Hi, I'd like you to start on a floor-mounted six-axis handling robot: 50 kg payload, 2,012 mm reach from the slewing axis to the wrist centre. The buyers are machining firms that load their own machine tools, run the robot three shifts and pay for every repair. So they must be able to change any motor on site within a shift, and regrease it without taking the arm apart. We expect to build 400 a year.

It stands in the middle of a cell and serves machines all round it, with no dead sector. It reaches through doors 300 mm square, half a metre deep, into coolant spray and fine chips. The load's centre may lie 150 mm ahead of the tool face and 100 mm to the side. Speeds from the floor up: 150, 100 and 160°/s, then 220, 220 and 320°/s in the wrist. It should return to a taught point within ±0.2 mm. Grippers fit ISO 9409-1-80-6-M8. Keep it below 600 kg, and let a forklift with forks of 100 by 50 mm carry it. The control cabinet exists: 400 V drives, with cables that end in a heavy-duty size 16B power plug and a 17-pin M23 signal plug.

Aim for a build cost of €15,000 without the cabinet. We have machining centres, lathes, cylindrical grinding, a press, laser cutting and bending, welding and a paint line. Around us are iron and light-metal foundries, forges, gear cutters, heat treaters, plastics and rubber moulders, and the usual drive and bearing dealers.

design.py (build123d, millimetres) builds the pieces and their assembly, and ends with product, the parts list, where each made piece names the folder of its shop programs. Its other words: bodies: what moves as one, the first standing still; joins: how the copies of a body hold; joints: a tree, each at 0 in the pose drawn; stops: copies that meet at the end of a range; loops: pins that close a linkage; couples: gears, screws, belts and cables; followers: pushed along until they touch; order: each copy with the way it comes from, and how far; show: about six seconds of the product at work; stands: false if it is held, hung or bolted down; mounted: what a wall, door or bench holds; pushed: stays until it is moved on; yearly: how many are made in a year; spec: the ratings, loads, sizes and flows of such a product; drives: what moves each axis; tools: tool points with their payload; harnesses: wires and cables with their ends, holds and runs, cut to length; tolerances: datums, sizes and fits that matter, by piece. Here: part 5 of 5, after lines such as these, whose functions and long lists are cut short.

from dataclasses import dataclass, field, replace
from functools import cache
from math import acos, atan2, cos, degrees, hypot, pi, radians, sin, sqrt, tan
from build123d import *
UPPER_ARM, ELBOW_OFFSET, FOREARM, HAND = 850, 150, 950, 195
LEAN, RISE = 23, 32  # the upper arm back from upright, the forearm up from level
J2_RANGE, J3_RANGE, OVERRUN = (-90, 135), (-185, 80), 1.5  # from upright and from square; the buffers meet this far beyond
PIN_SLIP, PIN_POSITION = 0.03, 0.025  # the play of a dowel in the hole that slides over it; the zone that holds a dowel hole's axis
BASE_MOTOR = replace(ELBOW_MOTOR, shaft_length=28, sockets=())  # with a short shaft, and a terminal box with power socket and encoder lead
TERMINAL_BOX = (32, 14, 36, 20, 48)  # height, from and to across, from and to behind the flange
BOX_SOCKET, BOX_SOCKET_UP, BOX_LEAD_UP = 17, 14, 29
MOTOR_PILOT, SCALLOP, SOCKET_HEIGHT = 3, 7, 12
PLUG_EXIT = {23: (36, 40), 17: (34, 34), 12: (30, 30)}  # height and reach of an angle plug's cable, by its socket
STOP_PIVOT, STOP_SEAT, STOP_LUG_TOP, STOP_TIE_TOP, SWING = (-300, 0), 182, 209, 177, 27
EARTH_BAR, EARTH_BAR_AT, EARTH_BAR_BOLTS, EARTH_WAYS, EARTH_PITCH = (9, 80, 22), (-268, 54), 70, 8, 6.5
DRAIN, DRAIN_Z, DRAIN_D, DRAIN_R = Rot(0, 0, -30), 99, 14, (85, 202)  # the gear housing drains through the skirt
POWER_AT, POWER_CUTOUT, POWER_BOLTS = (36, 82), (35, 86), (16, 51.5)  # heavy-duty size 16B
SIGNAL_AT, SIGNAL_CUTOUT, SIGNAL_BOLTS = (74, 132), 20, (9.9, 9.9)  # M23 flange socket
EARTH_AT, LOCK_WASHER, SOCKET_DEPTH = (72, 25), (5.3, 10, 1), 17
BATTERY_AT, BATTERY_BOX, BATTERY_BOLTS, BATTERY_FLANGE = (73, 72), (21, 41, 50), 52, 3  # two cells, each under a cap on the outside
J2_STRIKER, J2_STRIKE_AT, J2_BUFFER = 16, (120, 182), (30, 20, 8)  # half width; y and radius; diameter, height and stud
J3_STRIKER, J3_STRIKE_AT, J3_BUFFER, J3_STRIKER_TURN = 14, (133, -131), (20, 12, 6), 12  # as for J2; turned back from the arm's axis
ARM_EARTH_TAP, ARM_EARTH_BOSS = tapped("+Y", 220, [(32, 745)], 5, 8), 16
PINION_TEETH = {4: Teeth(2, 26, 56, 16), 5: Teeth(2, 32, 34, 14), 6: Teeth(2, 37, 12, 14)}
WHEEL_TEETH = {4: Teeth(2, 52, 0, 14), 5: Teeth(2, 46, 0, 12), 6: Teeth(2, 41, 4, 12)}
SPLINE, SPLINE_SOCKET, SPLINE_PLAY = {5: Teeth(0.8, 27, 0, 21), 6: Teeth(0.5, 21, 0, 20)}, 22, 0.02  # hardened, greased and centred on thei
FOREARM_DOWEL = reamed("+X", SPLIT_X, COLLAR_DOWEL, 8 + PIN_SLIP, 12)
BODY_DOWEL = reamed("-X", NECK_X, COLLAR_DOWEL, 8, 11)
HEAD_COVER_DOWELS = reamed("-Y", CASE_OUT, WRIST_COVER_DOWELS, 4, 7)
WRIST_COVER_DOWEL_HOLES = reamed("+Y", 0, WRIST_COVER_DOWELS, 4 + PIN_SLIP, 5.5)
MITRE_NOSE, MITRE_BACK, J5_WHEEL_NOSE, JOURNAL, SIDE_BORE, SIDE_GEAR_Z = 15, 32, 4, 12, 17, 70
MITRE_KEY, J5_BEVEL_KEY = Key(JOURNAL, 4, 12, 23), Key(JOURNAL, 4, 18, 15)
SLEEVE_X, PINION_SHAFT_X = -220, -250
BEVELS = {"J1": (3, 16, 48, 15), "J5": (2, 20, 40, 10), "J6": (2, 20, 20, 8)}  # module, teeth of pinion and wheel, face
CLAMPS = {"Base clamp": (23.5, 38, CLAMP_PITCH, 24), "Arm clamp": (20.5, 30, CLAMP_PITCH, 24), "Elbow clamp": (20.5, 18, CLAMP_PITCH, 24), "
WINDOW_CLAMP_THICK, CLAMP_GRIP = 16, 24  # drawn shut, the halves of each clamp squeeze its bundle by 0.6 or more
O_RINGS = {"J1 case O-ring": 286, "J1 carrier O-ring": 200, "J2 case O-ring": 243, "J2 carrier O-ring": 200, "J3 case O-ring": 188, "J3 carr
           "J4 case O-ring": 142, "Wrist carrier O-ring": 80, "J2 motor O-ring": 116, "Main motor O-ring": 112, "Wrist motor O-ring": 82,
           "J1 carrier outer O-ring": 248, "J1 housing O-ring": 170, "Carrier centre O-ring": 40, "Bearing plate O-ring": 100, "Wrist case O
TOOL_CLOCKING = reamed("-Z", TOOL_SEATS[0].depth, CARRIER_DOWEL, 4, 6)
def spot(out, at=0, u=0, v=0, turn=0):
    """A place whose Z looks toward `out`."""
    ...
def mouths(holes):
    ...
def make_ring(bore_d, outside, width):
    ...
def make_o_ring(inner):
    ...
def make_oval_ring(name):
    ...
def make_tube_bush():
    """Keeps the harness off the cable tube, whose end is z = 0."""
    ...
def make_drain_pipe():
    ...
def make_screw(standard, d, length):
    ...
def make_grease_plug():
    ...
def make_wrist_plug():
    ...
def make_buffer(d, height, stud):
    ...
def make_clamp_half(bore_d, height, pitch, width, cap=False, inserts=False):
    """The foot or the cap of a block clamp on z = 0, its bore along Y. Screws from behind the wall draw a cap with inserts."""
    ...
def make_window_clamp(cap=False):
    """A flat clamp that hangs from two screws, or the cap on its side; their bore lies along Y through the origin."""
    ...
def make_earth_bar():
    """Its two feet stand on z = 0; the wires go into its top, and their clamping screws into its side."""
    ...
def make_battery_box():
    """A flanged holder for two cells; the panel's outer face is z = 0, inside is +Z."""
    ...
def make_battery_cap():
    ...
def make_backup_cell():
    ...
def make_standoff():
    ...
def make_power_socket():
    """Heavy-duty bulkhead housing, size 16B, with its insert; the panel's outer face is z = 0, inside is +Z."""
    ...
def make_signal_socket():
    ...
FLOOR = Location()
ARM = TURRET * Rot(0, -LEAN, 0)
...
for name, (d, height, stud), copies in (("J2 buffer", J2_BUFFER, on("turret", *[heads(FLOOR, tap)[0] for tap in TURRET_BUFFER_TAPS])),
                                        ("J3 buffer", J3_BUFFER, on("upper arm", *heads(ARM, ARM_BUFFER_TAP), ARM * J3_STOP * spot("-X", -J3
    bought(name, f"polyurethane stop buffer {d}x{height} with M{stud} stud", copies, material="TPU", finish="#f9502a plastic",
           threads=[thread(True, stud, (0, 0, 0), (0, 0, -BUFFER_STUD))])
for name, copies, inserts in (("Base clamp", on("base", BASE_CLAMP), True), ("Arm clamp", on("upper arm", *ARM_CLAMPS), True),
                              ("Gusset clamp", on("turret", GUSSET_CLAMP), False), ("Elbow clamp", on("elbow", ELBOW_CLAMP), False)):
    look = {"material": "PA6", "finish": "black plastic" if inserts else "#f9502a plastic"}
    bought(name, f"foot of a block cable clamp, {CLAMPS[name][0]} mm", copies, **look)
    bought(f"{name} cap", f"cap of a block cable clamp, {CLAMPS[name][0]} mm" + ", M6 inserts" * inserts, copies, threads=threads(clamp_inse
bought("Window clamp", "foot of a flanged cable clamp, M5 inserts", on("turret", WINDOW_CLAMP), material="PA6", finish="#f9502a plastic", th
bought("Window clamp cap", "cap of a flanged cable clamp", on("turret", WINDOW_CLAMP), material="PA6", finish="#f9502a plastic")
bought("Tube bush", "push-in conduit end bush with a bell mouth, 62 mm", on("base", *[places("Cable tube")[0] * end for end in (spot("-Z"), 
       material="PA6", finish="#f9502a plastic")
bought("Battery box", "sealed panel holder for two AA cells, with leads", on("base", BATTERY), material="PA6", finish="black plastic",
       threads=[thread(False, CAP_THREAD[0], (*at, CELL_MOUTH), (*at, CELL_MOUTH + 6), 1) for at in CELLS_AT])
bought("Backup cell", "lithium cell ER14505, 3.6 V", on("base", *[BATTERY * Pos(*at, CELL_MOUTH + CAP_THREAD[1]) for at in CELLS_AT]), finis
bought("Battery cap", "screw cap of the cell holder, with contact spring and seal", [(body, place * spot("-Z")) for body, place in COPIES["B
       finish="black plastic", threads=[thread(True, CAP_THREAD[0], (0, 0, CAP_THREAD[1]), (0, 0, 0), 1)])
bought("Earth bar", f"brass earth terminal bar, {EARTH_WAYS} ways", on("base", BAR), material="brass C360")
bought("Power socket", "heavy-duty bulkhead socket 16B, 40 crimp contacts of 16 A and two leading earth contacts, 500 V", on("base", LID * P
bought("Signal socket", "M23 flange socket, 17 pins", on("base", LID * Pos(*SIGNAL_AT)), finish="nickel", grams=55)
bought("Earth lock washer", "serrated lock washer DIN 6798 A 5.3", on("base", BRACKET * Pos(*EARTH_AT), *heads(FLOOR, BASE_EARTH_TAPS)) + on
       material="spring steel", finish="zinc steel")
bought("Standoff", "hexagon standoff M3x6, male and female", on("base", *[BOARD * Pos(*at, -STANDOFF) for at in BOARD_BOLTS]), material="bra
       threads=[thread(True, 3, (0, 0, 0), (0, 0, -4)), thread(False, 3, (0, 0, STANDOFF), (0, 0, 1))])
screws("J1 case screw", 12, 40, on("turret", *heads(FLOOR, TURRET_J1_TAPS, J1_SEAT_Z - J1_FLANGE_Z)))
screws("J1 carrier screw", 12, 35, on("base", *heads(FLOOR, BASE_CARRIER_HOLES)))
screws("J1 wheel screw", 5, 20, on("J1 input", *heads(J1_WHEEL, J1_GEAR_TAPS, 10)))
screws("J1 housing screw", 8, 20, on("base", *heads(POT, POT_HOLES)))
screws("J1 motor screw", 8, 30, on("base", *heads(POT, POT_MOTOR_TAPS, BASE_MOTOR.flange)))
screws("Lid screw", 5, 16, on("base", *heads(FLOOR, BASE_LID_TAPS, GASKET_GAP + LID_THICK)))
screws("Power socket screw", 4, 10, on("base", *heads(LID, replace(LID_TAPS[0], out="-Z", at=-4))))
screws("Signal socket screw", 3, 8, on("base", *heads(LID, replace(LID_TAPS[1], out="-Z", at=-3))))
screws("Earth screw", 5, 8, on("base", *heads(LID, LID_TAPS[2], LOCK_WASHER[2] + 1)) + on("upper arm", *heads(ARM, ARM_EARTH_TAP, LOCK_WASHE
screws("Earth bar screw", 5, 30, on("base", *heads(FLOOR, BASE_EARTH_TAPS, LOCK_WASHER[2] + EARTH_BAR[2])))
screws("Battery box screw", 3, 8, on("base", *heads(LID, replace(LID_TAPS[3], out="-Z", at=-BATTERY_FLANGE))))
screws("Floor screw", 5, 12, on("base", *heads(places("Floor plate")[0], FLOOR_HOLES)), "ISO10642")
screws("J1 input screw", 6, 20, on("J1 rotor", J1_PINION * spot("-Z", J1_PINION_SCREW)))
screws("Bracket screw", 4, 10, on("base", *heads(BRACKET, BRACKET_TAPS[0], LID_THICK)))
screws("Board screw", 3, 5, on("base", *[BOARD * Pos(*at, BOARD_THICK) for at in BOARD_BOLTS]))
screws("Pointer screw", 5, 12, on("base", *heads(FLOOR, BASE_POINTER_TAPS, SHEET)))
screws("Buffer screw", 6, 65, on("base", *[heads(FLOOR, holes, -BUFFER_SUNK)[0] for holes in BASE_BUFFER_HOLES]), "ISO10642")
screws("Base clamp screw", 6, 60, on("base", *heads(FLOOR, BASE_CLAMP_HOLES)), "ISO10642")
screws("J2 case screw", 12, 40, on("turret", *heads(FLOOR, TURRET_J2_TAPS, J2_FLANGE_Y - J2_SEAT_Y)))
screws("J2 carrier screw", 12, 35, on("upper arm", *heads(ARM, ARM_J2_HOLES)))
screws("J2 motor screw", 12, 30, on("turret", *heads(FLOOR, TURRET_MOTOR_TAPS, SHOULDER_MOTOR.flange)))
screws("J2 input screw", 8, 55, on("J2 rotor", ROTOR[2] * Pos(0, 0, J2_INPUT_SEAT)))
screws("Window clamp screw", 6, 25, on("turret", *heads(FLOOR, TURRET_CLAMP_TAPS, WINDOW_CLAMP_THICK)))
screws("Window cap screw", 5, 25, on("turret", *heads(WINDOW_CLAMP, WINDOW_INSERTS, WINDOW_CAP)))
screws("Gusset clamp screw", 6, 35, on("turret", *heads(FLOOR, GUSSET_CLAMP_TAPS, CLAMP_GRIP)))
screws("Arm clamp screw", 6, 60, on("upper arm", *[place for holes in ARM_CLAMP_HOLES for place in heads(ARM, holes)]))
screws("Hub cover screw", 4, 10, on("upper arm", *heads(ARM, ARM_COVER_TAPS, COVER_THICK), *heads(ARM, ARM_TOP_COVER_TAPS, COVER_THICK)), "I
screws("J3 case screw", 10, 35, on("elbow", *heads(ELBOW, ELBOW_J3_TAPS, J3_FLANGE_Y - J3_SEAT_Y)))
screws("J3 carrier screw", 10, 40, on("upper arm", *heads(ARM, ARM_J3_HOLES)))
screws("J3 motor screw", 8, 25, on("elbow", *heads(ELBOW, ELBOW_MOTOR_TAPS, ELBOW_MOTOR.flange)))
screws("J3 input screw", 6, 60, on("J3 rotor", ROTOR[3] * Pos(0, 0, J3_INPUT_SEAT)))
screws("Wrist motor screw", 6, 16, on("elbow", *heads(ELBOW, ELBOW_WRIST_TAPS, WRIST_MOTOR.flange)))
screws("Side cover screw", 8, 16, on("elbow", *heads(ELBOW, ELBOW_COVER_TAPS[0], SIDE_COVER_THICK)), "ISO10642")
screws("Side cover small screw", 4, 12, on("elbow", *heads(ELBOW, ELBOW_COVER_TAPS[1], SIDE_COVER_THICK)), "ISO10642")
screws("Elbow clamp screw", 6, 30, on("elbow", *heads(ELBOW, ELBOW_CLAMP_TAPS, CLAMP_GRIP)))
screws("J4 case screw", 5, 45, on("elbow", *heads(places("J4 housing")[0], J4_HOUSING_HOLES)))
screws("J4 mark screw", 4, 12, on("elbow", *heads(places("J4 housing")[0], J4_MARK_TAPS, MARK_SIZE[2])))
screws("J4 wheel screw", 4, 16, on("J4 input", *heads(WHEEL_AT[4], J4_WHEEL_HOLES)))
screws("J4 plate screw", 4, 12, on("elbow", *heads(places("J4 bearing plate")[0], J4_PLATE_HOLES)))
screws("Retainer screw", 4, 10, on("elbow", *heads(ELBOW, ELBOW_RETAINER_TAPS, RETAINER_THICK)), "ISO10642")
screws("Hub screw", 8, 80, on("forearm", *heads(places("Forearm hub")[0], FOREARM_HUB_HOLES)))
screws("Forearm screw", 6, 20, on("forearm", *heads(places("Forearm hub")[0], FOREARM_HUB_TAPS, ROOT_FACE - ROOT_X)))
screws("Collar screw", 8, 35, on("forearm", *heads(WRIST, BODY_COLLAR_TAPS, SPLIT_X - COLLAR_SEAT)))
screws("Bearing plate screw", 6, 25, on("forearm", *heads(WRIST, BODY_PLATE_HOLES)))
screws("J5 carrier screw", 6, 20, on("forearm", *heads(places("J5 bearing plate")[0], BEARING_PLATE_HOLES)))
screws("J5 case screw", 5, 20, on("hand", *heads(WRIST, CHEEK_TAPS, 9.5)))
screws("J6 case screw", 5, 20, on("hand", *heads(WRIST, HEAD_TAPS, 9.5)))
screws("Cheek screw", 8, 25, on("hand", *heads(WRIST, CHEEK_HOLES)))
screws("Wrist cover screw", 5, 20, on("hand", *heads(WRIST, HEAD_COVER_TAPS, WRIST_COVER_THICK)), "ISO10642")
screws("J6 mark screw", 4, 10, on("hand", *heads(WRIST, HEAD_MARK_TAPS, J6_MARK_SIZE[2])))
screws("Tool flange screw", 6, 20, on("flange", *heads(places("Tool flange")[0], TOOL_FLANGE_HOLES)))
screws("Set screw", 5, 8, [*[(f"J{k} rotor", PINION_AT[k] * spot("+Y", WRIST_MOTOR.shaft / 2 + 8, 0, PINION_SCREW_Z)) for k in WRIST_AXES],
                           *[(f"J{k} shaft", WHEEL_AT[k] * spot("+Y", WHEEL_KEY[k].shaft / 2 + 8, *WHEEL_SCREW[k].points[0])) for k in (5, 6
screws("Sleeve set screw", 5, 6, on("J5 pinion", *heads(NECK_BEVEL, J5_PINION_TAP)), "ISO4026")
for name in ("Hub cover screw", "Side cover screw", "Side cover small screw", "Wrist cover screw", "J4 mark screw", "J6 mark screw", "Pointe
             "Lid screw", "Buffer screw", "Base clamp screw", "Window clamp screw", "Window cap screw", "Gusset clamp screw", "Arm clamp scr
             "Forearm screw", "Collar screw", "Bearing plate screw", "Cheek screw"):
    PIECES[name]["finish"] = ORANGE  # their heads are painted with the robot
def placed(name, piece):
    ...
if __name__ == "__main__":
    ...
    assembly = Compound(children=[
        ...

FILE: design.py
        *placed("J1 carrier outer O-ring", make_o_ring(O_RINGS["J1 carrier outer O-ring"])),  # J1 carrier outer O-ring
        *placed("J1 housing O-ring", make_o_ring(O_RINGS["J1 housing O-ring"])),  # J1 housing O-ring
        *placed("Carrier centre O-ring", make_o_ring(O_RINGS["Carrier centre O-ring"])),  # Carrier centre O-ring
        *placed("Bearing plate O-ring", make_o_ring(O_RINGS["Bearing plate O-ring"])),  # Bearing plate O-ring
        *placed("Wrist case O-ring", make_o_ring(O_RINGS["Wrist case O-ring"])),  # Wrist case O-ring
        *placed("J2 motor O-ring", make_o_ring(O_RINGS["J2 motor O-ring"])),  # J2 motor O-ring
        *placed("Main motor O-ring", make_o_ring(O_RINGS["Main motor O-ring"])),  # Main motor O-ring
        *placed("Wrist motor O-ring", make_o_ring(O_RINGS["Wrist motor O-ring"])),  # Wrist motor O-ring
        *placed("Side cover O-ring", make_oval_ring("Side cover O-ring")),  # Side cover O-ring
        *placed("Wrist cover O-ring", make_oval_ring("Wrist cover O-ring")),  # Wrist cover O-ring
        *placed("Grease plug", make_grease_plug()),  # Grease plug
        *placed("Wrist grease plug", make_wrist_plug()),  # Wrist grease plug
        *placed("Drain pipe", make_drain_pipe()),  # Drain pipe
        *placed("J2 buffer", make_buffer(*J2_BUFFER)),  # J2 buffer
        *placed("J3 buffer", make_buffer(*J3_BUFFER)),  # J3 buffer
        *placed("Base clamp", make_clamp_half(*CLAMPS["Base clamp"])),  # Base clamp
        *placed("Base clamp cap", make_clamp_half(*CLAMPS["Base clamp"], cap=True, inserts=True)),  # Base clamp cap
        *placed("Arm clamp", make_clamp_half(*CLAMPS["Arm clamp"])),  # Arm clamp
        *placed("Arm clamp cap", make_clamp_half(*CLAMPS["Arm clamp"], cap=True, inserts=True)),  # Arm clamp cap
        *placed("Gusset clamp", make_clamp_half(*CLAMPS["Gusset clamp"])),  # Gusset clamp
        *placed("Gusset clamp cap", make_clamp_half(*CLAMPS["Gusset clamp"], cap=True)),  # Gusset clamp cap
        *placed("Elbow clamp", make_clamp_half(*CLAMPS["Elbow clamp"])),  # Elbow clamp
        *placed("Elbow clamp cap", make_clamp_half(*CLAMPS["Elbow clamp"], cap=True)),  # Elbow clamp cap
        *placed("Window clamp", make_window_clamp()),  # Window clamp
        *placed("Window clamp cap", make_window_clamp(cap=True)),  # Window clamp cap
        *placed("Tube bush", make_tube_bush()),  # Tube bush
        *placed("Battery box", make_battery_box()),  # Battery box
        *placed("Backup cell", make_backup_cell()),  # Backup cell
        *placed("Battery cap", make_battery_cap()),  # Battery cap
        *placed("Earth bar", make_earth_bar()),  # Earth bar
        *placed("Power socket", make_power_socket()),  # Power socket
        *placed("Signal socket", make_signal_socket()),  # Signal socket
        *placed("Earth lock washer", make_ring(*LOCK_WASHER)),  # Earth lock washer
        *placed("Standoff", make_standoff()),  # Standoff
        *placed("J1 case screw", make_screw(*SCREWS["J1 case screw"])),  # J1 case screw
        *placed("J1 carrier screw", make_screw(*SCREWS["J1 carrier screw"])),  # J1 carrier screw
        *placed("J1 wheel screw", make_screw(*SCREWS["J1 wheel screw"])),  # J1 wheel screw
        *placed("J1 housing screw", make_screw(*SCREWS["J1 housing screw"])),  # J1 housing screw
        *placed("J1 motor screw", make_screw(*SCREWS["J1 motor screw"])),  # J1 motor screw
        *placed("Lid screw", make_screw(*SCREWS["Lid screw"])),  # Lid screw
        *placed("Power socket screw", make_screw(*SCREWS["Power socket screw"])),  # Power socket screw
        *placed("Signal socket screw", make_screw(*SCREWS["Signal socket screw"])),  # Signal socket screw
        *placed("Earth screw", make_screw(*SCREWS["Earth screw"])),  # Earth screw
        *placed("Earth bar screw", make_screw(*SCREWS["Earth bar screw"])),  # Earth bar screw
        *placed("Battery box screw", make_screw(*SCREWS["Battery box screw"])),  # Battery box screw
        *placed("Floor screw", make_screw(*SCREWS["Floor screw"])),  # Floor screw
        *placed("J1 input screw", make_screw(*SCREWS["J1 input screw"])),  # J1 input screw
        *placed("Window cap screw", make_screw(*SCREWS["Window cap screw"])),  # Window cap screw
        *placed("J6 mark screw", make_screw(*SCREWS["J6 mark screw"])),  # J6 mark screw
        *placed("Bracket screw", make_screw(*SCREWS["Bracket screw"])),  # Bracket screw
        *placed("Board screw", make_screw(*SCREWS["Board screw"])),  # Board screw
        *placed("Pointer screw", make_screw(*SCREWS["Pointer screw"])),  # Pointer screw
        *placed("Buffer screw", make_screw(*SCREWS["Buffer screw"])),  # Buffer screw
        *placed("Base clamp screw", make_screw(*SCREWS["Base clamp screw"])),  # Base clamp screw
        *placed("J2 case screw", make_screw(*SCREWS["J2 case screw"])),  # J2 case screw
        *placed("J2 carrier screw", make_screw(*SCREWS["J2 carrier screw"])),  # J2 carrier screw
        *placed("J2 motor screw", make_screw(*SCREWS["J2 motor screw"])),  # J2 motor screw
        *placed("J2 input screw", make_screw(*SCREWS["J2 input screw"])),  # J2 input screw
        *placed("Window clamp screw", make_screw(*SCREWS["Window clamp screw"])),  # Window clamp screw
        *placed("Gusset clamp screw", make_screw(*SCREWS["Gusset clamp screw"])),  # Gusset clamp screw
        *placed("Arm clamp screw", make_screw(*SCREWS["Arm clamp screw"])),  # Arm clamp screw
        *placed("Hub cover screw", make_screw(*SCREWS["Hub cover screw"])),  # Hub cover screw
        *placed("J3 case screw", make_screw(*SCREWS["J3 case screw"])),  # J3 case screw
        *placed("J3 carrier screw", make_screw(*SCREWS["J3 carrier screw"])),  # J3 carrier screw
        *placed("J3 motor screw", make_screw(*SCREWS["J3 motor screw"])),  # J3 motor screw
        *placed("J3 input screw", make_screw(*SCREWS["J3 input screw"])),  # J3 input screw
        *placed("Wrist motor screw", make_screw(*SCREWS["Wrist motor screw"])),  # Wrist motor screw
        *placed("Side cover screw", make_screw(*SCREWS["Side cover screw"])),  # Side cover screw
        *placed("Side cover small screw", make_screw(*SCREWS["Side cover small screw"])),  # Side cover small screw
        *placed("Elbow clamp screw", make_screw(*SCREWS["Elbow clamp screw"])),  # Elbow clamp screw
        *placed("J4 case screw", make_screw(*SCREWS["J4 case screw"])),  # J4 case screw
        *placed("J4 mark screw", make_screw(*SCREWS["J4 mark screw"])),  # J4 mark screw
        *placed("J4 wheel screw", make_screw(*SCREWS["J4 wheel screw"])),  # J4 wheel screw
        *placed("J4 plate screw", make_screw(*SCREWS["J4 plate screw"])),  # J4 plate screw
        *placed("Retainer screw", make_screw(*SCREWS["Retainer screw"])),  # Retainer screw
        *placed("Hub screw", make_screw(*SCREWS["Hub screw"])),  # Hub screw
        *placed("Forearm screw", make_screw(*SCREWS["Forearm screw"])),  # Forearm screw
        *placed("Collar screw", make_screw(*SCREWS["Collar screw"])),  # Collar screw
        *placed("Bearing plate screw", make_screw(*SCREWS["Bearing plate screw"])),  # Bearing plate screw
        *placed("J5 carrier screw", make_screw(*SCREWS["J5 carrier screw"])),  # J5 carrier screw
        *placed("J5 case screw", make_screw(*SCREWS["J5 case screw"])),  # J5 case screw
        *placed("J6 case screw", make_screw(*SCREWS["J6 case screw"])),  # J6 case screw
        *placed("Cheek screw", make_screw(*SCREWS["Cheek screw"])),  # Cheek screw
        *placed("Wrist cover screw", make_screw(*SCREWS["Wrist cover screw"])),  # Wrist cover screw
        *placed("Tool flange screw", make_screw(*SCREWS["Tool flange screw"])),  # Tool flange screw
        *placed("Set screw", make_screw(*SCREWS["Set screw"])),  # Set screw
        *placed("Sleeve set screw", make_screw(*SCREWS["Sleeve set screw"])),  # Sleeve set screw
    ])


# ================================================================ order of assembly
def xyz(frame, x=0, y=0, z=0):
    return [round(size, 3) for size in (frame * Pos(x, y, z)).position]


def toward(frame, out="+Z"):
    return [round(size, 6) for size in Plane(frame * spot(out)).z_dir]

def put(copies, frame=FLOOR, out="+Z", travel=60):
    copies = [copies] if isinstance(copies, str) else copies
    return {"put": [copy for name in copies for copy in (every(name) if name in COPIES else [name])], "from": toward(frame, out), "travel": travel}


def drive_in(name, *numbers):
    """Screws, plugs or keys of one name, along their own axis."""
    numbers = numbers or range(1, len(COPIES[name]) + 1)
    return put([f"{name}-{k}" for k in numbers], places(name)[numbers[0] - 1], travel=SCREWS[name][2] + 15 if name in SCREWS else 25)


def from_the_side(name):
    """Screws round the forearm come in sideways, then along their axis."""
    steps = []
    for copy, place in zip(every(name), places(name)):
        along, offset = Vector(toward(place)), place.position - FORE.position
        steps.append({"put": [copy], "path": [list(along * (SCREWS[name][2] + 15)), list(offset - along * offset.dot(along))]})
    return steps


def group(name, *steps):
    return {"group": name, "steps": list(steps)}


def bearing(size, number=1):
    return [f"Bearing {size} {part} ring-{number}" for part in ("inner", "outer")]


def motor(name, number=1):
    return [f"{name} {part}-{number}" for part in MOTOR_PARTS]


def side_gear(number, mitre):
    return [group(f"side gear {number}", put(f"Side gear shaft-{number}"), drive_in("Side gear key", number), put(f"Side gear-{number}", WRIST, "-Y"),
                  put(bearing("6005", number), WRIST, "+Y"), put(f"Mitre shim-{number}", WRIST, "+Y"), drive_in("Mitre key", mitre), put(f"Mitre gear-{mitre}", WRIST, "+Y"),
                  put(bearing("6901", 2 * number), WRIST, "-Y")),
            put(f"@side gear {number}", WRIST, "-Y", 90)]


def wrist_motor(number):
    return [group(f"wrist motor {number}", put(motor("Wrist motor", number)), put(f"Wrist motor O-ring-{number}", FORE, "+X"), put(f"J{number + 3} pinion", FORE, "+X"),
                  drive_in("Set screw", number)), put(f"@wrist motor {number}", FORE, "-X", 220), drive_in("Wrist motor screw", *range(4 * number - 3, 4 * number + 1)),
            drive_in("Wrist motor plug", number), drive_in("Wrist encoder plug", number)]


def sealed(cover, *inlays):
    return [group(cover.lower(), put(cover), put(inlays, out="+Y")), put(f"@{cover.lower()}", out="-Y")]


def along_arm(y, z):
    return list(Vector(toward(ARM)) * z + Vector(0, y, 0))


def arm_clamp(number, way):
    """Foot and cap go in by hand through the nearer end of the arm."""
    return [group(f"arm clamp {number}", put(f"Arm clamp-{number}"), put(f"Arm clamp cap-{number}", out="-Y")),
            {"put": [f"@arm clamp {number}"], "path": [along_arm(-25, 0), along_arm(0, way), along_arm(120, 0)]}]


ORDER = [
    # J1
    put("Base"), put(bearing("6818"), travel=80), put("J1 seal"),
    put(["Earth lock washer-2", "Earth lock washer-3"], out="-Z", travel=160), put("Earth bar", out="-Z", travel=160), drive_in("Earth bar screw"),
    group("J1 reducer", put(["J1 reducer case", "J1 reducer carrier", "J1 centre gear"]), put("J1 case O-ring"), put(["J1 carrier O-ring", "J1 carrier outer O-ring"], out="-Z", travel=80)),
    group("turret", put("Turret"), put("Cable tube seal", out="-Z"), put("@J1 reducer", out="-Z", travel=80), drive_in("J1 case screw")),
    put("@turret", travel=140), drive_in("J1 carrier screw"), put("J1 wheel shim", out="-Z", travel=130), put("J1 bevel wheel", out="-Z", travel=130), drive_in("J1 wheel screw"),
    group("J1 motor", put(motor("J1 motor")), put("Main motor O-ring-1", POT, "+X"), put("J1 pinion shim", POT, "+X"), put("J1 bevel pinion", POT, "+X"),
          drive_in("J1 input screw")),
    group("J1 drive", put("J1 gear housing"), put("Cable tube", out="-Z", travel=300), put("Tube ring", travel=240), put("J1 housing O-ring", travel=170),
          put("@J1 motor", POT, "-X"), drive_in("J1 motor screw"), drive_in("Tube bush", 1)),
    put("@J1 drive", out="-Z", travel=330), drive_in("J1 housing screw"), drive_in("Tube bush", 2),
    put("Drain pipe", DRAIN, "+X", 140), drive_in("Grease plug", 1), drive_in("Grease plug", 9),
    # J2
    group("J2 reducer", put(["J2 reducer case", "J2 reducer carrier"]), put("J2 case O-ring", out="-Y"), put(["J2 carrier O-ring", "Carrier centre O-ring-1"], out="+Y")),
    put("@J2 reducer", out="+Y", travel=180), drive_in("J2 case screw"),
    put("Window clamp", out="+Y"), drive_in("Window clamp screw"), drive_in("J2 buffer", 1), drive_in("J2 buffer", 2),
    group("upper arm", put("Upper arm"), put("J2 seal", out="-Y"), drive_in("J3 buffer", 1), drive_in("J3 buffer", 2)),
    put("@upper arm", out="+Y", travel=120), drive_in("J2 carrier screw"), drive_in("Grease plug", 2), drive_in("Grease plug", 3, 4),
    group("J2 motor", put(motor("J2 motor")), put("J2 motor O-ring", out="+Y", travel=100), put("J2 input gear", out="+Y", travel=100), drive_in("J2 input screw")),
    put("@J2 motor", out="-Y", travel=220), drive_in("J2 motor screw"), drive_in("Main motor plug", 1), drive_in("Main encoder plug", 1),
    # J3
    group("J3 reducer", put(["J3 reducer case", "J3 reducer carrier"]), put("J3 case O-ring", out="-Y"), put(["J3 carrier O-ring", "Carrier centre O-ring-2"], out="+Y")),
    group("elbow", put("Elbow housing"), put("@J3 reducer", out="+Y", travel=100), drive_in("J3 case screw"), drive_in("Grease plug", 5, 6)),
    put("@elbow", out="-Y"), drive_in("J3 carrier screw"),
    group("J3 motor", put(motor("J3 motor")), put("Main motor O-ring-2", out="+Y"), put("J3 input gear", out="+Y"), drive_in("J3 input screw")),
    put("@J3 motor", out="-Y", travel=260), drive_in("J3 motor screw"), drive_in("Main motor plug", 2), drive_in("Main encoder plug", 2),
    drive_in("Grease plug", 10, 11), put(["Shoulder cover", "Elbow hub cover"], out="+Y", travel=160), drive_in("Hub cover screw"),
    # The long shafts, J4 and the forearm
    group("J6 shaft", put("J6 drive shaft"), put("J6 key", SHAFT_AT[6], "+X"), put("J6 wheel", FORE, "-X"), drive_in("Set screw", 5),
          put("J6 bearing retainer", FORE, "-X"), put(bearing("6002"), FORE, "-X")),
    put("@J6 shaft", FORE, "+X", 110), drive_in("Retainer screw"),
    group("J4 wheel", put("J4 wheel"), put(bearing("6806"), FORE, "+X")),
    group("J4 plate", put("J4 bearing plate"), put(bearing("6813"), FORE, "+X")),
    group("J4 reducer", put(["J4 reducer case", "J4 reducer output", "J4 wave generator"]), put("@J4 plate", FORE, "-X"), drive_in("J4 plate screw"), put(bearing("6708"), FORE, "+X")),
    group("J4 drive", put("J5 drive tube"), put("J6 shaft seal", FORE, "-X"), put("@J4 wheel", FORE, "-X"), put("@J4 reducer", FORE, "+X", 630),
          drive_in("J4 wheel screw"), put("J4 case O-ring-1", FORE, "-X", 80), put("J4 case O-ring-2", FORE, "+X", 600),
          put("J5 key", SHAFT_AT[5], "+X"), put("J5 wheel", FORE, "-X"), drive_in("Set screw", 4)),
    put("@J4 drive", FORE, "+X", 630),
    # The taper bearings come apart: each cup and cone is pressed by itself, the rear cone with the spindle's front face on the anvil
    group("J4 spindle", put("J4 spindle"), put("Bearing 32916 inner ring-2", FORE, "-X")),
    group("J4 bearings", put("J4 housing"), put("Bearing 32916 outer ring-1", FORE, "-X"), put("Bearing 32916 outer ring-2", FORE, "+X"),
          put("@J4 spindle", FORE, "+X", 80), put("Bearing 32916 inner ring-1", FORE, "-X"), put("J4 seal", FORE, "+X"),
          put("J5 tube seal", FORE, "+X"), put("J4 shim", FORE, "-X"), drive_in("Grease plug", 12), drive_in("Wrist grease plug", len(WRIST_PORTS))),
    put("@J4 bearings", FORE, "+X", 600), drive_in("J4 case screw"),
    put("Forearm hub", FORE, "+X", 560), drive_in("Hub screw"), put("Forearm", FORE, "+X", 510), *from_the_side("Forearm screw"),
    put("J4 zero mark", out="-Y"), drive_in("J4 mark screw"),
    # The wrist, on the bench
    group("pinions", put("J5 pinion sleeve"), put("Pinion shaft bush", FORE, "-X"), put(bearing("6205", 1), FORE, "+X"), put(bearing("6205", 2), FORE, "-X", 100),
          put("Sleeve shim-2", FORE, "+X"), put("J5 bevel pinion", FORE, "+X"), drive_in("Sleeve set screw"), put("J6 pinion shaft", FORE, "+X", 240), put(bearing("6801"), FORE, "+X"),
          drive_in("Mitre key", 1), put("Mitre gear-1", FORE, "+X")),
    group("J5 reducer", put(["Wrist reducer case-1", "Wrist reducer carrier-1", "J5 input shaft"]), put("Wrist case O-ring-1", out="+Y")),
    group("cheek", put("Wrist cheek"), put("@J5 reducer", out="-Y", travel=80), drive_in("J5 case screw"),
          put("Wrist carrier O-ring-1", out="-Y"), put("J5 bearing plate", out="-Y"), drive_in("J5 carrier screw"), put(bearing("6001"), out="-Y"),
          drive_in("J5 bevel key"), put("J5 bevel wheel", out="-Y"), put("Bearing plate O-ring", out="-Y")),
    group("head", put("Wrist head"), drive_in("Dowel"), drive_in("Cover dowel"), put(bearing("6812"), out="+Y"), put("J5 seal", out="+Y")),
    group("J6 holder", put("J6 bearing holder"), put(bearing("6901", 5), FORE, "-X")),
    group("J6 reducer", put(["Wrist reducer case-2", "Wrist reducer carrier-2", "J6 input shaft"]), put("Wrist case O-ring-2", FORE, "-X"), put(bearing("6000"), FORE, "+X"),
          put("@J6 holder", FORE, "-X"), put("Sleeve shim-3", FORE, "-X"), drive_in("Mitre key", 4), put("Mitre gear-4", FORE, "-X")),
    group("tool flange", put("Tool flange"), put("Flange dowel", FORE, "-X", 25)),
    group("wrist", put("Wrist body"), put("Trunnion sleeve", out="-Y"), drive_in("Collar dowel"), put("@pinions", FORE, "-X", 170), put("Sleeve shim-1", FORE, "-X", 110),
          put("@cheek", out="+Y"), drive_in("Bearing plate screw"),
          put("@head", out="-Y", travel=140), drive_in("Cheek screw"), *side_gear(1, 2), *side_gear(2, 3),
          group("idler", put("Idler shaft"), put("Idler gear", out="+Y"), put(bearing("6901", 1), out="+Y"), put(bearing("6901", 3), out="-Y")), put("@idler", out="-Y"),
          *sealed("Wrist cover", "Wrist cover O-ring", "Cover shim"), drive_in("Wrist cover screw"),
          put("@J6 reducer", FORE, "+X", 80), drive_in("J6 case screw"), put("Carrier centre O-ring-3", FORE, "+X"), put("@tool flange", FORE, "+X"),
          drive_in("Tool flange screw"), put("J6 zero mark", out="-Y"), drive_in("J6 mark screw"), *[drive_in("Wrist grease plug", k) for k in range(1, len(WRIST_PORTS))]),
    put("@wrist", FORE, "+X", 120), *from_the_side("Collar screw"),
    # Wrist motors, covers, connector lid and stop
    *wrist_motor(1), *wrist_motor(2), *wrist_motor(3),
    *sealed("Elbow side cover", "Side cover O-ring"), drive_in("Side cover screw"), drive_in("Side cover small screw"), drive_in("Grease plug", 7), drive_in("Grease plug", 8),
    # The harness is drawn down from the elbow through the open clamps, with bare contacts at its lower end and on the J2 branch; then the clamps are closed
    *arm_clamp(1, -150), *arm_clamp(2, 115), put("Gusset clamp", out="-Y"), put("Elbow clamp", ELBOW), put("Base clamp", out="-Z", travel=110),
    put("Base clamp cap", out="-Z", travel=110), put("Earth lock washer-4", out="+Y", travel=130), put("Lid gasket", out="-X"),
    drive_in("Base clamp screw"), drive_in("Arm clamp screw"), drive_in("Earth screw", 2), put("Window clamp cap", out="-X"), drive_in("Window cap screw"),
    put("Gusset clamp cap", out="-Y"), drive_in("Gusset clamp screw"), put("Elbow clamp cap", ELBOW), drive_in("Elbow clamp screw"),
    group("board", put("Board bracket"), drive_in("Standoff"), put("Encoder board", BOARD), drive_in("Board screw")),
    group("lid", put("Connector lid"), put(["Power socket", "Signal socket"], out="-X"), drive_in("Power socket screw"), drive_in("Signal socket screw"),
          put("Earth lock washer-1", out="+X"), drive_in("Earth screw", 1), put("Battery box", out="-X"), drive_in("Battery box screw"),
          put("@board", out="+X"), drive_in("Bracket screw")),
    put("@lid", out="-X", travel=90), drive_in("Lid screw"), put("Backup cell", out="-X", travel=70), drive_in("Battery cap"),
    put("Floor gasket", out="-Z"), put("Floor plate", out="-Z"), drive_in("Floor screw"),
    put("Stop buffer"), drive_in("Buffer screw", 1), drive_in("Buffer screw", 2), put("Stop lever", out="-X", travel=150), put("Stop pivot", travel=80),
    put("J1 zero pointer"), drive_in("Pointer screw"),
]

# ================================================================ wiring
# The cabinet is left out. Its six drives, behind its fuses, feed the motors with 400 V through the power socket: J1 and J3 9 A, J2 12 A, J4 to J6 3 A.
# Its fused 24 V rail lifts the brakes (1 A each) through the same socket; the stop circuit cuts both rails in the cabinet.
# Its 5 V rail (0.9 A) and the six data pairs reach the encoders through the signal socket and the encoder board; two 3.6 V cells in the lid keep the turn counts.
# The socket's leading contacts earth the lid and the earth bar, and the bar the base, each motor and the upper arm.
# Each motor beyond J1 and each encoder has one screened torsion cable in a PUR jacket; the encoders' supply lies in twisted pairs within their screens.
# The motor cables are stripped inside the closed base, and their screens go on to the drives through the power socket.
POWER_CORES = {1: (1.5, 9), 2: (2.5, 12), 3: (1.5, 9), 4: (0.75, 3), 5: (0.75, 3), 6: (0.75, 3)}  # mm2, amps
POWER_CABLE_D, ENCODER_CABLE_D = {2.5: 9.5, 1.5: 8.2, 0.75: 6.8}, 4.6
ENCODER_CORES = (("+5V", "red", 0.15), ("GND", "black", 0.15), ("VBAT", "orange", 0.001), ("SCREEN", "grey", 0), ("D{}P", "blue", 0.02), ("D{}N", "white", 0.02))
LINK_NETS = ["+5V_IN", "GND", *(f"D{k}{pole}" for k in MOTORS for pole in "PN"), "SCREEN", "SCREEN"]
CELL_NETS = ["CELL1", "GND", "CELL2", "GND"]
EARTH_WIRE = "2.5 mm2 PTFE green-yellow"
CRIMPED = {"fitted_in_place": True}  # the contacts go into the housing after threading


def motor_cores(k):
    """Net, where it starts, pin at the motor, mm2, colour and amps."""
    size, amps = POWER_CORES[k]
    cores = [(f"U{k}", 1, size, "brown", amps), (f"V{k}", 2, size, "black", amps), (f"W{k}", 6, size, "grey", amps), (f"BRAKE{k}", 4, 0.5, "red", 1), ("BRAKE0V", 5, 0.5, "blue", 1)]
    return [*((net, f"power.{5 * (k - 1) + n}", *rest) for n, (net, *rest) in enumerate(cores, 1)), ("PE", f"bar.{k}", 3, size, "green-yellow", 0),
            *[(f"SCREEN{k}", f"power.{30 + k}", "shell", 0.5, "white", 0)] * (k in PLUGS)]


def motor_wires(k):
    return [[net, start, f"strip.{k}{pin}" if k in PLUGS else f"motor{k}.{pin}", f"{mm2} mm2 PTFE 600 V {colour}", amps] for net, start, pin, mm2, colour, amps in motor_cores(k)]


def motor_cable(k):
    size = POWER_CORES[k][0]
    return {"kind": f"4x{size}+2x0.5 PTFE 600 V screened robot cable", "d": POWER_CABLE_D[size], "from": "strip", "to": f"motor{k}",
            "cores": [[net, f"{k}{pin}", str(pin), f"{colour} {mm2} mm2", amps] for net, _, pin, mm2, colour, amps in motor_cores(k)]}


def encoder_cable(k):
    first = len(ENCODER_CORES) * max(k - 2, 0)
    return {"kind": "3x2x0.2 screened robot cable", "d": ENCODER_CABLE_D, "from": "board1" if k == 1 else "board", "to": f"encoder{k}",
            "cores": [[net.format(k), str(first + pin), str(pin), colour, amps] for pin, (net, colour, amps) in enumerate(ENCODER_CORES, 1)]}


def motor_ends():
    _, v0, v1, _, back = TERMINAL_BOX
    box = MOTOR[1] * Pos(BASE_MOTOR.square / 2, (v0 + v1) / 2, -back)
    ends = {"motor1": {"on": "J1 motor case-1", "by": f"M{BOX_SOCKET} 6", "at": xyz(box, BOX_SOCKET_UP, 0, -SOCKET_HEIGHT), "out": toward(box, "-Z"), **CRIMPED},
            "encoder1": {"on": "J1 motor case-1", "by": "lead", "at": xyz(box, BOX_LEAD_UP), "out": toward(box, "-Z"), "row": [0, 0, 1], "pitch": 0.8}}
    for name, axes, which, pins in PLUG_KINDS:
        for copy, k in zip(every(name), axes):
            d, place = MOTORS[k].sockets[which][2], PLUGS[k][which]
            height, reach = PLUG_EXIT[d]
            ends[("motor", "encoder")[which] + str(k)] = {"on": f"J{k} motor case-1" if k < 4 else f"Wrist motor case-{k - 3}", "drawn": copy, "by": f"M{d} {pins}",
                                                          "at": xyz(place, reach, 0, height), "out": toward(place, "+X"), "keyed": f"marker sleeve J{k} on lead and motor",
                                                          **(CRIMPED if k == 2 else {})}
    return ends


def clamp_hold(name, place, number=1):
    return {"by": f"{name}-{number}", "at": xyz(place, z=CLAMPS[name][1]), "along": toward(place, "+Y"), "after": f"{name} screw-1"}


def sleeved(*via):
    return {"via": list(via), "cover": "sleeve"}


def elbow_runs(k, power, signal, *way):
    return [["elbow", length, *(xyz(ELBOW, *at) for at in way), f"{kind}{k}"] for kind, length in (("motor", power), ("encoder", signal))]


MOTOR_ENDS = motor_ends()
HARNESSES = [
    {"name": "Robot harness", "after": "Lid gasket-1",

     "ends": {"power": {"on": "Connector lid-1", "drawn": "Power socket-1", "by": "heavy-duty", "amps": 16, "at": xyz(LID, *POWER_AT, SOCKET_DEPTH), "out": [1, 0, 0], **CRIMPED},
              "earth": {"on": "Earth screw-1", "by": "ring M5", "at": xyz(BRACKET, *EARTH_AT, LOCK_WASHER[2]), "out": [0, -1, 0], "row": [1, 0, 0]},
              "bar": {"on": "Earth bar-1", "by": "ferrule", "at": xyz(BAR, z=EARTH_BAR[2]), "out": [0, 0, -1], "row": [0, 1, 0], "pitch": EARTH_PITCH},
              "bond": {"on": "Earth screw-2", "by": "ring M5", "at": xyz(*heads(ARM, ARM_EARTH_TAP, LOCK_WASHER[2])), "out": toward(ARM, "-X"), "row": [0, 1, 0]},
              "strip": {"by": "strip", "at": xyz(Pos(-24, 0, 0) * BASE_CLAMP, z=CLAMPS["Base clamp"][1]), "along": [1, 0, 0]},
              "board": {"board": "Encoder board-1", "ref": "J2", **CRIMPED}, **{name: end for name, end in MOTOR_ENDS.items() if name != "encoder1"}},
     "holds": {"fork": {"at": [-292, 38, 78], "along": [1, 0, 0]}, "mouth": {"at": [0, 0, 290], "along": [0, 0, 1]},
               "base": clamp_hold("Base clamp", BASE_CLAMP), "gusset": clamp_hold("Gusset clamp", GUSSET_CLAMP),
               "window": {"by": "Window clamp-1", "at": xyz(WINDOW_CLAMP, y=WINDOW_CLAMP_THICK / 2), "along": [0, 1, 0], "after": "Window cap screw-1"},
               "shoulder": clamp_hold("Arm clamp", ARM_CLAMPS[0]), "arm": clamp_hold("Arm clamp", ARM_CLAMPS[1], 2), "elbow": clamp_hold("Elbow clamp", ELBOW_CLAMP)},
     # The lid's leads let it come 70 mm off, which brings the board out of the box
     "runs": [["power", 36, "fork"], ["fork", 145, [-262, 55, 28], "strip", 24, "base"], ["fork", 140, [-268, 32, 45], [-250, 33, 85], "motor1"],
              ["power", 85, "earth"], ["fork", 95, [-245, 55, 82], "bar"],
              {"via": ["board", 268, [-232, 104, 66], [-220, 102, 40], [-248, 94, 15], [-278, 84, 42], [-252, 80, 72], "base"], "cover": "ties"},
              # In a loose loop under the deck and up the J1 tube, which it fills by a sixth: 1 m takes the twist, 175 degrees a metre at the ends of the range
              sleeved("base", 1030, [-100, 105, 50], [10, 145, 26], [135, 122, 22], [194, 20, 22], [160, -88, 22], [80, -105, 24], [16, -48, 44], [-4, 6, 120], "mouth"),
              sleeved("mouth", 160, "window"), sleeved("mouth", 158, "gusset"),
              ["gusset", 225, "motor2"], ["gusset", 200, "encoder2"],
              # A loop round J2, up inside the arm, and a loop round J3
              sleeved("window", 600, [20, 230, 390], [130, 300, 450], xyz(ARM, 20, 275, 40), "shoulder"), sleeved("shoulder", 450, "arm"), ["arm", 150, "bond"],
              sleeved("arm", 640, xyz(ARM_TOP, 0, 275, 0), xyz(ELBOW, 60, 260, 200), "elbow"),
              *elbow_runs(3, 675, 685, (85, 20, 285), (45, -4.5, 240), (10, -4.5, 160), (-50, -5, 95), (-85, -5, 20), (-70, -15, -70), (-20, -70, -100)),
              *elbow_runs(4, 440, 465, (60, -70, 290), (25, -138, 200)),
              *elbow_runs(5, 320, 300, (50, 20, 295), (-20, 85, 290)),
              *elbow_runs(6, 360, 370, (55, -65, 285), (0, -120, 230))],
     "wires": [["PE", "power.PE1", "earth.1", EARTH_WIRE], ["PE", "power.PE2", "bar.8", EARTH_WIRE], ["PE", "bar.7", "bond.1", EARTH_WIRE],
               *(wire for k in MOTORS for wire in motor_wires(k))],
     "cables": [cable(k) for k in PLUGS for cable in (motor_cable, encoder_cable)]},
    {"name": "J1 encoder lead", "after": "Lid gasket-1", "ends": {"board1": {"board": "Encoder board-1", "ref": "J3"}, "encoder1": MOTOR_ENDS["encoder1"]},
     "runs": [["board1", 175, [-235, 100, 135], "encoder1"]], "cables": [encoder_cable(1)]},
    {"name": "Battery leads", "after": "@board",
     "ends": {"board": {"board": "Encoder board-1", "ref": "J4"},
              "cells": {"on": "Battery box-1", "by": "lead", "at": xyz(BATTERY, 0, -BATTERY_BOX[1] / 2, BATTERY_BOX[2] - 6), "out": [0, 0, -1], "pitch": 1.5}},
     "runs": [["cells", 50, "board"]],
     "wires": [[net, f"cells.{pin}", f"board.{pin}", "AWG26 " + ("black", "red")[pin % 2], 0.001] for pin, net in enumerate(CELL_NETS, 1)]},
    {"name": "Signal link", "after": "@board",
     "ends": {"board": {"board": "Encoder board-1", "ref": "J1"},
              "socket": {"on": "Connector lid-1", "drawn": "Signal socket-1", "by": "M23 17", "at": xyz(LID, *SIGNAL_AT, SOCKET_DEPTH), "out": [1, 0, 0]}},
     "runs": [{"via": ["board", 45, "socket"], "cover": "twisted"}],
     "wires": [[net, f"board.{pin}", f"socket.{pin}", "AWG26 " + (("red", "black") if pin < 3 else ("blue", "white"))[1 - pin % 2], 0.9 if pin < 3 else 0.02]
               for pin, net in enumerate(LINK_NETS, 1)]},
]


# ================================================================ the product
def hinge(name, parent, frame, out, body=None, **more):
    return {"name": name, "type": "hinge", "on": parent, "moves": body or name, "at": xyz(frame), "axis": toward(frame, out), **more}


def main_axis(k, parent, frame, out, body, low, high):
    """No axis has to move first: "after" only says that the drives hold the other five"""
    return hinge(f"J{k}", parent, frame, out, body, range=[low, high], after={f"J{other}": 0 for other in MOTORS if other != k})


def couple(follows, drive, ratio, follower, driver, **more):
    return {"follows": follows, "drive": drive, "ratio": ratio, "between": [follower, driver], **more}


def drive(k, name, number, rated, peak, speed, **more):
    return {"joint": f"J{k}", "by": [f"{name} stator-{number}", f"{name} rotor-{number}"], "rated": rated, "peak": peak, "speed": speed, "brake": True, **more}


def pose(seconds, *angles):
    return {"move": {f"J{k}": angle for k, angle in enumerate(angles, 1)}, "seconds": seconds}


def pinned(holes):
    """The drawing's note for dowel holes, from the face that they are reamed in."""
    return {"features": [{"at": xyz(mouth, z=-holes.depth / 2), "d": holes.d, "size": "H7", "position": PIN_POSITION} for mouth in mouths(holes)]}


BODIES = {}
for name in COPIES:
    for copy in every(name):
        BODIES.setdefault(body_of(copy), []).append(copy)
ELBOW_BEND = RISE - LEAN
GEAR_FITS = {"J5 bevel wheel-1": "J5 input shaft-1", "Mitre gear-1": "J6 pinion shaft-1", "Mitre gear-3": "Side gear shaft-2",
             "Mitre gear-4": "J6 input shaft-1", "Side gear-1": "Side gear shaft-1", "Side gear-2": "Side gear shaft-2", "Idler gear-1": "Idler shaft-1"}

product = {
    "name": "Six-axis handling robot, 50 kg",
    "yearly": 400,
    "pieces": PIECES,
    "bodies": BODIES,
    "joins": [*JOINS, ["Cable tube-1", "J1 gear housing-1", "press"], ["Pinion shaft bush-1", "J5 pinion sleeve-1", "press"],
              ["J5 bevel pinion-1", "J5 pinion sleeve-1", "press"],
              ["Stop pivot-1", "Base-1", "press"], ["Flange dowel-1", "Tool flange-1", "press"], *[[bush, "Cable tube-1", "press"] for bush in every("Tube bush")],
              *[[pin, "Wrist body-1", "press"] for pin in every("Collar dowel")], *[[pin, "Wrist head-1", "press"] for pin in every("Dowel", "Cover dowel")],
              ["Trunnion sleeve-1", "Wrist body-1", "press"], *[[gear, shaft, "press"] for gear, shaft in GEAR_FITS.items()]],
    "joints": [
        main_axis(1, "base", FLOOR, "+Z", "turret", -180, 180),
        main_axis(2, "turret", ARM, "+Y", "upper arm", *(end + LEAN for end in J2_RANGE)),
        main_axis(3, "upper arm", ELBOW, "+Y", "elbow", *(end + ELBOW_BEND for end in J3_RANGE)),
        main_axis(4, "elbow", FORE, "+X", "forearm", -200, 200),
        main_axis(5, "forearm", WRIST, "+Y", "hand", -130, 130),
        main_axis(6, "hand", WRIST, "+X", "flange", -360, 360),
        hinge("stop lever", "base", Pos(*STOP_PIVOT, STOP_SEAT), "+Z", range=[-SWING, SWING]),
        *[hinge(f"J{k} rotor", MOTOR_BODY[k], MOTOR[k], "+Z") for k in MOTORS],
        hinge("J1 input", "base", FLOOR, "+Z"),
        hinge("J4 input", "elbow", FORE, "+X"),
        hinge("J5 input", "forearm", WRIST, "+Y"), hinge("J5 pinion", "forearm", WRIST, "-X"), hinge("J5 shaft", "elbow", FORE, "+X"),
        hinge("J6 input", "hand", WRIST, "+X"), *[hinge(body, "hand", place, "+Z") for body, place in zip(SIDE_BODIES, SIDE)],
        hinge("J6 centre mitre", "forearm", WRIST, "-Y"), hinge("J6 pinion", "forearm", WRIST, "-X"), hinge("J6 shaft", "elbow", FORE, "+X"),
    ],
    # The sliding splines cross J4 and the centre mitre's keyed seat crosses J5, so these axes drag the motors beyond them.
    "loops": [
        {"between": ["J5 shaft", "J5 pinion"], "at": xyz(WRIST, SLEEVE_X + 10, 0, SPLINE[5].tip / 2), "axis": toward(FORE, "+X")},
        {"between": ["J6 centre mitre", "J6 side gear"], "at": xyz(WRIST, JOURNAL / 2, -MITRE_KEY.middle), "axis": [0, 1, 0]},
        {"between": ["J6 shaft", "J6 pinion"], "at": xyz(WRIST, PINION_SHAFT_X + 10, 0, SPLINE[6].tip / 2), "axis": toward(FORE, "+X")},
    ],
    "couples": [
        couple("J1 input", "J1", -34, "J1 centre gear-1", "J1 reducer case-1", unit=True),  # the carrier stands, so the case turns against the input
        couple("J1 rotor", "J1 input", BEVELS["J1"][2] / BEVELS["J1"][1], "J1 bevel pinion-1", "J1 bevel wheel-1"),
        couple("J2 rotor", "J2", 162, "J2 input gear-1", "J2 reducer carrier-1", unit=True),
        couple("J3 rotor", "J3", -121, "J3 input gear-1", "J3 reducer carrier-1", unit=True),
        couple("J4 input", "J4", -50, "J4 wave generator-1", "J4 reducer output-1", unit=True),
        couple("J5 input", "J5", -40, "J5 input shaft-1", "Wrist reducer case-1", unit=True),
        couple("J5 pinion", "J5 input", -BEVELS["J5"][2] / BEVELS["J5"][1], "J5 bevel pinion-1", "J5 bevel wheel-1"),
        couple("J6 input", "J6", 41, "J6 input shaft-1", "Wrist reducer carrier-2", unit=True),
        couple("J6 cross shaft", "J6 input", -1, "Mitre gear-3", "Mitre gear-4"),
        couple("J6 idler", "J6 cross shaft", -1, "Idler gear-1", "Side gear-2"),
        couple("J6 side gear", "J6 idler", -1, "Side gear-1", "Idler gear-1"),
        couple("J6 pinion", "J6 centre mitre", -1, "Mitre gear-1", "Mitre gear-2"),
        *[couple(f"J{k} rotor", body_of(f"J{k} wheel-1"), -WHEEL_TEETH[k].count / PINION_TEETH[k].count, f"J{k} pinion-1", f"J{k} wheel-1") for k in WRIST_AXES],
    ],
    "followers": [{"joint": "stop lever", "between": ["Stop lever-1", "Turret-1"], "pushed": True}],
    # The ranges of J2 and J3 are the controller's; their buffers meet OVERRUN beyond each end
    "stops": [{"joint": "stop lever", "at": SWING, "between": ["Stop lever-1", "Stop buffer-1"]}, {"joint": "stop lever", "at": -SWING, "between": ["Stop lever-1", "Stop buffer-2"]}],
    "drives": [drive(1, "J1 motor", 1, 1060, 3200, 172), drive(2, "J2 motor", 1, 3000, 7800, 119), drive(3, "J3 motor", 1, 1220, 3060, 186),
               drive(4, "Wrist motor", 1, 220, 520, 255), drive(5, "Wrist motor", 2, 245, 610, 254, **{"with": "J4"}),
               drive(6, "Wrist motor", 3, 135, 400, 366, **{"with": "J4"})],  # the J6 motor turns with J5 too
    "tools": [{"on": "Tool flange-1", "at": xyz(WRIST, HAND), "payload_kg": 50}],
    "tolerances": {"Wrist head": pinned(HEAD_COVER_DOWELS), "Wrist cover": pinned(WRIST_COVER_DOWEL_HOLES), "Wrist body": pinned(BODY_DOWEL),
                   "Forearm": pinned(FOREARM_DOWEL), "Tool flange": pinned(TOOL_CLOCKING)},
    "harnesses": HARNESSES,
    "order": ORDER,
    "show": [pose(1.6, -55, 68, 2, 0, 52, 0), pose(1.0, -30, 30, -5, 0, 97, 90), pose(1.3, 40, 20, 10, 110, 60, 200),
             pose(1.5, 130, 60, 15, 0, 47, -170), pose(1.6, 0, 0, 0, 0, 0, 0)],
    "stands": False,
    "mounted": ["Base-1"],
    "spec": {"grams": 522000, "volts": 400},
}
